# Small open ball bearing, 12 mm shaft

**Who it is for**
- Makers of electric motors, pumps, gearboxes and moped wheels.
- They need a standard bearing that drops into existing shafts and housings. The housing holds the oil or grease, so the bearing is open on both sides.

**Must fit (ISO 15, normal tolerances)**
- Bore 12 mm, +0/-0.008, on a j5 shaft.
- Outside 37 mm, +0/-0.011, in an H7 housing.
- Width 12 mm, +0/-0.12.
- Shaft shoulder 17.6 mm in diameter; housing shoulder 31.4 mm inside.
- Clears fillets of up to 1 mm in the shaft and housing corners.

**Targets**
- Radial load at standstill: 3.5 kN.
- Thrust: 1.8 kN, either way.
- Life: 8,000 hours at 1,500 rpm under 1 kN radial load, with 90 percent of bearings surviving.
- Top speed: 10,000 rpm.
- Running temperature: up to 110 °C, in clean oil or grease.
- Radial play before mounting: 0.003 to 0.018 mm (ISO 5753, normal class).

**Range**
- A shielded version will follow. It should use the same rings, with the shields inside the 12 mm width.

**Volume and cost**
- 2,000,000 a year.
- A cheap, everyday product. Cost matters in every piece and every assembly step.

**Our shop**
- We are a bearing-ring maker.
- We have no plant for lapping balls.
- Our grinding scatters raceway diameters by more than the permitted band of play.

**Design reasoning**

## 1. What the loads ask for

The boundary sizes are fixed, so the design work lies in the 12.5 mm between shaft and housing radii.

- **Standstill:** the heaviest ball carries about 5 × 3,500 / 6 = 2.9 kN if there are six balls.
- **Life:** 8,000 h × 60 × 1,500 rpm = 720 million turns at 1 kN.
- **Thrust:** it comes from both sides, so each raceway needs two whole flanks. An angular-contact bearing has full thrust capacity one way only, so it loses. One row of balls in deep grooves takes it both ways, though not the full 1.8 kN by the limit for small bearings in section 9.

## 2. Six balls of 7.938 mm

The pitch circle is 24.5 mm, midway between bore and outside. This leaves 2.28 mm of steel behind each raceway's bottom.

The ball size follows from life. By ISO 281, six 7.938 mm (5/16 inch) balls give 1.3 × 54.3 × 6^(2/3) × 7.938^1.8 = 9.7 kN. At 1 kN that is 9.7³ = 913 million turns, or 10,100 hours. Six of 7.144 mm (9/32 inch) give about 8.35 kN and 6,500 hours, which is too short. The largest size between, 7.541 mm (19/64 inch), would pass with only about 3 percent in hand.

More balls would help, but they must get in:

- **Through a filling notch:** the notch cuts a shoulder, and the balls run over it under thrust. Rejected.
- **Through the crescent that opens when the inner ring is pushed aside:** six touching balls span 10 × asin(7.938 / 24.5) = 189°. The end balls lie 4.5° past the diameter, so the outer ring must spring about 0.07 mm oval while the inner ring is centred. Treated as a plain ring, it sees about 1.07 × 210,000 × 0.07 × 3.55 / 16.7² = 200 MPa, which is safe against the roughly 2,000 MPa tensile strength of hardened 100Cr6.
- **Seven 7.144 mm balls by the same route:** they would just meet the life, but span 203° and need about 0.5 mm of spring, or 1,400 MPa in a hardened ring. Rejected.

## 3. Raceways that carry thrust both ways

The groove radii are 4.1 mm inside and 4.2 mm outside, or 0.517 and 0.529 of the ball's diameter. The ISO ratings hold up to 0.52 and 0.53. The inner raceway has the closer fit because it curves away from the ball around the ring, which makes its contact smaller.

The shoulders are 19.4 and 29.9 mm in diameter. The grooves are 1.42 and 1.27 mm deep, so their flanks rise to 49° and 46° from the bottom. Under 1.8 kN of thrust the contact should climb to about 22°, an estimate still to be tested, so the flanks have height in hand.

With the rings centred, the gap between shoulders is (29.9 - 19.4) / 2 = 5.25 mm. No ball can leave.

## 4. Play set by sorting, not by grinding

Nominal raceway diameters are 16.557 and 32.443 mm, which give 0.010 mm of radial play. Our grinding can't hold the band by itself. We gauge each pair of rings and pick a ball gauge to suit, with all six balls alike. The balls are bought, lapped to ISO 3290 grade G10.

## 5. Faces that fit the customer's machine

Each mounting corner has a 1 mm radius, followed by a 10° cone that leads the ring onto its seat and ends 2 mm from the face. The corner takes 1.19 mm radially, so it clears a 1 mm fillet. An 8 mm straight seat remains and backs the full width of each raceway.

For the shielded version, each face of the outer ring has a recess with a 32 mm mouth, 1.2 mm deep and undercut behind a 0.3 mm lip. The flat face outside it runs from 32.2 to 34.6 mm in diameter. At full thrust it presses on the housing at 1,800 / 127 mm² = 14 MPa.

## 6. A cage that rides on the balls

Without a cage the balls could gather on one side again and the bearing could come apart. The cage holds them 60° apart.

- **Nylon snap cage:** one piece and no welding, but nylon ages in hot oil over thousands of hours. Rejected.
- **Two riveted steel halves:** sound, but they need 12 million rivets a year.
- **Two spot-welded steel halves:** chosen. Both are the same pressing, one turned over.

Each half is 0.5 mm DC01 strip with six spherical pockets that leave 0.15 mm around the ball. The band runs from 20.8 to 28.4 mm in diameter, 0.7 mm clear of the inner shoulder and 0.75 mm clear of the outer. The balls can shift along the raceways, so the pockets let the cage float radially by less than 0.4 mm; it still touches neither ring. It turns at 16.557 / (16.557 + 32.443) = 0.338 of shaft speed.

The flats between pockets take a 2.6 mm circle at the pitch circle, enough for a 2 mm weld.

## 7. Making the pieces

- **Rings, 100Cr6:** hot forged, because a 12 mm slice of solid 37 mm bar weighs 101 g and the outer ring only about 28 g. Each ring is turned in two chuckings, hardened in oil to 62 HRC and tempered at 170 °C. Faces, raceway and mounting seat are then ground, and the raceway is honed. About 0.15 mm a side is left for grinding, since hardening moves the ring.
- **Cage halves:** blanked in a compound die, drawn twice with an anneal between, trimmed at the rim and tumbled. Burrs would scratch the balls.
- **Balls:** bought, 100Cr6, 60 to 64 HRC.

## 8. Putting it together

1. Wash and gauge the rings; choose the ball gauge.
2. Lay the inner ring in the outer and push it 4 mm aside. The crescent opens to 5.25 + 4 = 9.25 mm between shoulders.
3. Drop in six balls, bunched together.
4. Spring the outer ring, centre the inner ring, then spread the balls to 60°.
5. Bring one cage half from each side, flat on flat.
6. Weld the six flats, with electrodes reaching between the rings from both sides.
7. Demagnetise, wash, check noise and play, oil and pack.

## 9. Check against the brief

| Target | Verdict |
| --- | --- |
| Bore, outside, width | Nominal sizes met: 12, 37 and 12 mm. Tolerances not shown: the bore has 0.008 mm and the outside 0.011 mm, but our grinding scatters raceways by more than the 0.015 mm band of play; before release the seats need gauging during grinding, and their scatter must be measured |
| Shoulders and fillets | Met: both shoulders bear on flat faces (the inner ring's runs from 14.4 to 19.1 mm in diameter, the outer's is in section 5), and the corners clear 1 mm fillets |
| 3.5 kN at standstill | Met: about 11 × 6 × 7.938² = 4.15 kN by ISO 76 |
| 1.8 kN thrust | Missed by the limit for small bearings: it is under half the static rating, 2.07 kN, a common limit, but bearings this small are often held to a quarter, 1.04 kN. Before release the buyer must accept 1.04 kN or allow a bearing larger than 12 × 37 × 12 mm; the model still has that size, not a larger one; the thrust is still to be tested as well |
| 8,000 hours | Met by calculation: 10,100 hours |
| 10,000 rpm | To be tested; the cage then turns at 3,380 rpm |
| 110 °C | Met for the rings, which are tempered 60 °C above it; the bought balls are to be tested |
| Play 0.003 to 0.018 mm | Met: 0.010 mm, only with sorted balls |
| Shared rings for the shielded version | Recess provided; shield fit to be tested |
| 2,000,000 a year | Routes chosen for it; line rates to be tested |
| Low cost | Not costed; piece prices and assembly times are still to be worked out before release |

Weak spots:

- **Tight shafts use up the play.** The largest j5 shaft in the smallest bore has 0.013 mm of interference and swells the inner raceway by about 0.013 × 12 / 16.56 = 0.009 mm. That leaves 0.001 mm of the nominal play. A bearing at the bottom of the class would be preloaded, and an inner ring running warmer than the outer takes up more. This stays open: the sorting must aim above 0.010 mm, still within 0.018 mm, by an amount to be worked out from the rings' running temperatures.
- **A flat shield won't do.** The cage's crowns stand 0.18 mm below the recess ledge, and the cage's axial float of 0.15 mm, with the balls' own shift of about 0.09 mm under full thrust, uses up more than that. The shield must be dished outward.
- **The cage blank is wider than the finished band,** so the trimmed rim is scrap.

design.py (build123d, millimetres) builds the pieces and their assembly, and ends with product, the parts list, where each made piece names the folder of its shop programs. Its other words: bodies: what moves as one, the first standing still; joins: how the copies of a body hold; joints: a tree, each at 0 in the pose drawn; couples: gears, screws, belts and cables; order: each copy with the way it comes from, and how far; show: about six seconds of the product at work; planet: wheels on a carrier; part_of: the larger machine; yearly: how many are made in a year; spec: the ratings, loads, sizes and flows of such a product; turn: leaves its place by turning; aside: pushed off its place meanwhile.

FILE: design.py
from math import radians, tan

from build123d import *


# Mounting faces: ISO 15 size 6301, for a j5 shaft and an H7 housing
BORE = 12
OUTSIDE = 37
WIDTH = 12
CORNER_R = 1
LEAD_IN = 2  # length of the cone between each corner and its seat
LEAD_ANGLE = 10
EDGE = 0.15  # chamfer on the shoulders

# Balls and raceways
BALLS = 6
BALL_D = 7.938  # 5/16 inch, ISO 3290 grade G10
PITCH_D = 24.5  # midway between bore and outside
CLEARANCE = 0.01  # radial play, ISO 5753 class CN, set by matching graded balls to gauged rings
INNER_RACE_D = PITCH_D - BALL_D - CLEARANCE / 2
OUTER_RACE_D = PITCH_D + BALL_D + CLEARANCE / 2
INNER_RACE_R = 4.1
OUTER_RACE_R = 4.2
INNER_SHOULDER = 19.4
OUTER_SHOULDER = 29.9

# Shield recess in each face of the outer ring, empty in the open bearing
RECESS_D = 32
RECESS_DEPTH = 1.2
LIP = 0.3
LIP_EDGE = 0.1  # chamfer that leads a shield in
UNDERCUT_ANGLE = 40  # behind the lip
UNDERCUT_R = 0.4

# Ribbon cage
SHEET = 0.5
CAGE_ID = 20.8
CAGE_OD = 28.4
POCKET_PLAY = 0.3  # on the ball's diameter
POCKET_R = (BALL_D + POCKET_PLAY) / 2
ROOT_R = 0.5  # where a pocket rises from the flats

FACE = WIDTH / 2
LEAD_DROP = LEAD_IN * tan(radians(LEAD_ANGLE))
UNDERCUT = (RECESS_DEPTH - LIP) * tan(radians(UNDERCUT_ANGLE))


def corner_at(sketch, point):
    return sketch.vertices().sort_by_distance(point)[0]


def make_outer_ring():
    seat, mouth, shoulder, ledge = OUTSIDE / 2, RECESS_D / 2, OUTER_SHOULDER / 2, FACE - RECESS_DEPTH
    corner, lip, root, edge = (seat - LEAD_DROP, FACE), (mouth, FACE), (mouth + UNDERCUT, ledge), (shoulder, ledge)
    with BuildPart() as ring:
        with BuildSketch(Plane.XZ) as section:
            Polygon((seat, 0), (seat, FACE - LEAD_IN), corner, lip, (mouth, FACE - LIP), root, edge, (shoulder, 0), align=None)
            fillet(corner_at(section, corner), CORNER_R)
            fillet(corner_at(section, root), UNDERCUT_R)
            chamfer(corner_at(section, lip), LIP_EDGE)
            chamfer(corner_at(section, edge), EDGE)
            mirror(about=Plane.XZ)  # the underside equals the top
            with Locations((OUTER_RACE_D / 2 - OUTER_RACE_R, 0)):
                Circle(OUTER_RACE_R, mode=Mode.SUBTRACT)
        revolve(axis=Axis.Z)
    return ring.part


def make_inner_ring():
    seat, shoulder = BORE / 2, INNER_SHOULDER / 2
    corner, edge = (seat + LEAD_DROP, FACE), (shoulder, FACE)
    with BuildPart() as ring:
        with BuildSketch(Plane.XZ) as section:
            Polygon((shoulder, 0), edge, corner, (seat, FACE - LEAD_IN), (seat, 0), align=None)
            fillet(corner_at(section, corner), CORNER_R)
            chamfer(corner_at(section, edge), EDGE)
            mirror(about=Plane.XZ)
            with Locations((INNER_RACE_D / 2 + INNER_RACE_R, 0)):
                Circle(INNER_RACE_R, mode=Mode.SUBTRACT)
        revolve(axis=Axis.Z)
    return ring.part


def make_ball():
    with BuildPart() as ball:
        Sphere(BALL_D / 2)
    return ball.part


def pocketed_plate(level, diameter):
    """A plate with a dome for each ball, up to the cage's ball side (level 0) or its back (level SHEET)."""
    with BuildPart() as plate:
        with BuildSketch(Plane.XY.offset(level)):
            Circle(diameter / 2)
        extrude(amount=-FACE)
        with PolarLocations(PITCH_D / 2, BALLS):
            Sphere(POCKET_R + level)
        roots = plate.faces().filter_by(Plane.XY).sort_by(Axis.Z)[-1].inner_wires()
        fillet([edge for root in roots for edge in root.edges()], ROOT_R + SHEET - level)
    return plate.part


def make_cage_half():
    back, ball_side = pocketed_plate(SHEET, OUTSIDE), pocketed_plate(0, OUTSIDE)
    with BuildPart() as half:
        with BuildSketch():
            Circle(CAGE_OD / 2)
            Circle(CAGE_ID / 2, mode=Mode.SUBTRACT)
        extrude(amount=FACE)
        add(back, mode=Mode.INTERSECT)
        add(ball_side, mode=Mode.SUBTRACT)
    return half.part


if __name__ == "__main__":
    middle = Pos(0, 0, FACE)
    ball, cage_half = make_ball(), make_cage_half()
    assembly = Compound(children=[
        middle * make_outer_ring(),  # Outer ring-1
        middle * make_inner_ring(),  # Inner ring-1
        *[middle * place * ball for place in PolarLocations(PITCH_D / 2, BALLS)],  # Ball
        middle * Rot(180, 0, 0) * cage_half,  # Cage half-1
        middle * cage_half,  # Cage half-2
    ])

AXIS = {"at": [0, 0, FACE], "axis": [0, 0, 1]}
CAGE_RATIO = INNER_RACE_D / (INNER_RACE_D + OUTER_RACE_D)
BALL_RATIO = -(1 - CAGE_RATIO) * INNER_RACE_D / BALL_D
CENTRES = {n: [p.position.X, p.position.Y, FACE] for n, p in enumerate(PolarLocations(PITCH_D / 2, BALLS), 1)}
FILLING = [5, 6, 4, 1, 3, 2]  # the balls whose places are farthest from the open crescent at +y go in first
CRESCENT = 4  # how far the inner ring is pushed aside for filling
STATIC_RATING = 4150  # newtons, radial

product = {
    "name": "Deep-groove ball bearing 6301",
    "yearly": 2000000,
    "part_of": "electric motor",
    "pieces": {
        "Outer ring": {"folder": "outer_ring", "material": "bearing steel 100Cr6", "finish": "ground steel"},
        "Inner ring": {"folder": "inner_ring", "material": "bearing steel 100Cr6", "finish": "ground steel"},
        "Ball": {"bought": f"BALL {BALL_D}", "material": "bearing steel 100Cr6", "finish": "polished steel"},  # lapped to G10, 60 to 64 HRC; all six of one gauge
        "Cage half": {"folder": "cage_half", "material": "steel DC01", "finish": "steel"},
    },
    "bodies": {
        "outer": ["Outer ring-1"],
        "inner": ["Inner ring-1"],
        "cage": ["Cage half-1", "Cage half-2"],
        **{f"ball {n}": [f"Ball-{n}"] for n in CENTRES},
    },
    "joins": [["Cage half-1", "Cage half-2", "weld"]],  # a resistance spot weld 2 across on each of the six flats
    "joints": [
        {"name": "shaft", "type": "hinge", "on": "outer", "moves": "inner", **AXIS},  # it also has 0.12 of axial play
        {"name": "orbit", "type": "hinge", "on": "outer", "moves": "cage", **AXIS},  # the cage rides on the balls and touches neither ring
        # A ball is free to turn about any axis in its pocket
        *[{"name": f"spin {n}", "type": "hinge", "on": "cage", "moves": f"ball {n}", **AXIS, "at": at} for n, at in CENTRES.items()],
    ],
    "couples": [  # the load in use presses the balls on the raceways; the bearing has no preload of its own
        {"follows": "orbit", "drive": "shaft", "ratio": CAGE_RATIO, "between": ["Ball-1", "Outer ring-1"], "friction": True, "planet": True},
        *[{"follows": f"spin {n}", "drive": "shaft", "ratio": BALL_RATIO, "between": [f"Ball-{n}", "Inner ring-1"], "friction": True, "planet": True} for n in CENTRES],
    ],
    "order": [
        {"put": ["Outer ring-1"]},
        {"put": ["Inner ring-1"], "from": [0, 0, 1], "travel": 15},
        # All six go in bunched; the outer ring is sprung 0.07 oval while the inner is centred, and only then are they spread
        *[{"put": [f"Ball-{n}"], "turn": {**AXIS, "angle": (270 - (n - 1) * 360 / BALLS) % 360 - 180},
           "aside": {"Inner ring-1": [0, -CRESCENT, 0]}, "path": [[0, -CRESCENT / 2, 0], [0, 0, 15]]} for n in FILLING],
        {"put": ["Cage half-1"], "from": [0, 0, -1], "travel": 15},
        {"put": ["Cage half-2"], "from": [0, 0, 1], "travel": 15},
    ],
    "show": [{"move": {"shaft": 360 / CAGE_RATIO}, "seconds": 6, "steady": True}],
    "spec": {
        "size": [OUTSIDE, OUTSIDE, WIDTH],
        "grams": 59,
        "loads": [
            {"on": "Inner ring-1", "newtons": STATIC_RATING, "way": [1, 0, 0], "at": [0, 0, FACE]},
            {"on": "Inner ring-1", "newtons": STATIC_RATING / 2, "way": [0, 0, 1], "at": [0, 0, FACE]},
        ],
    },
}
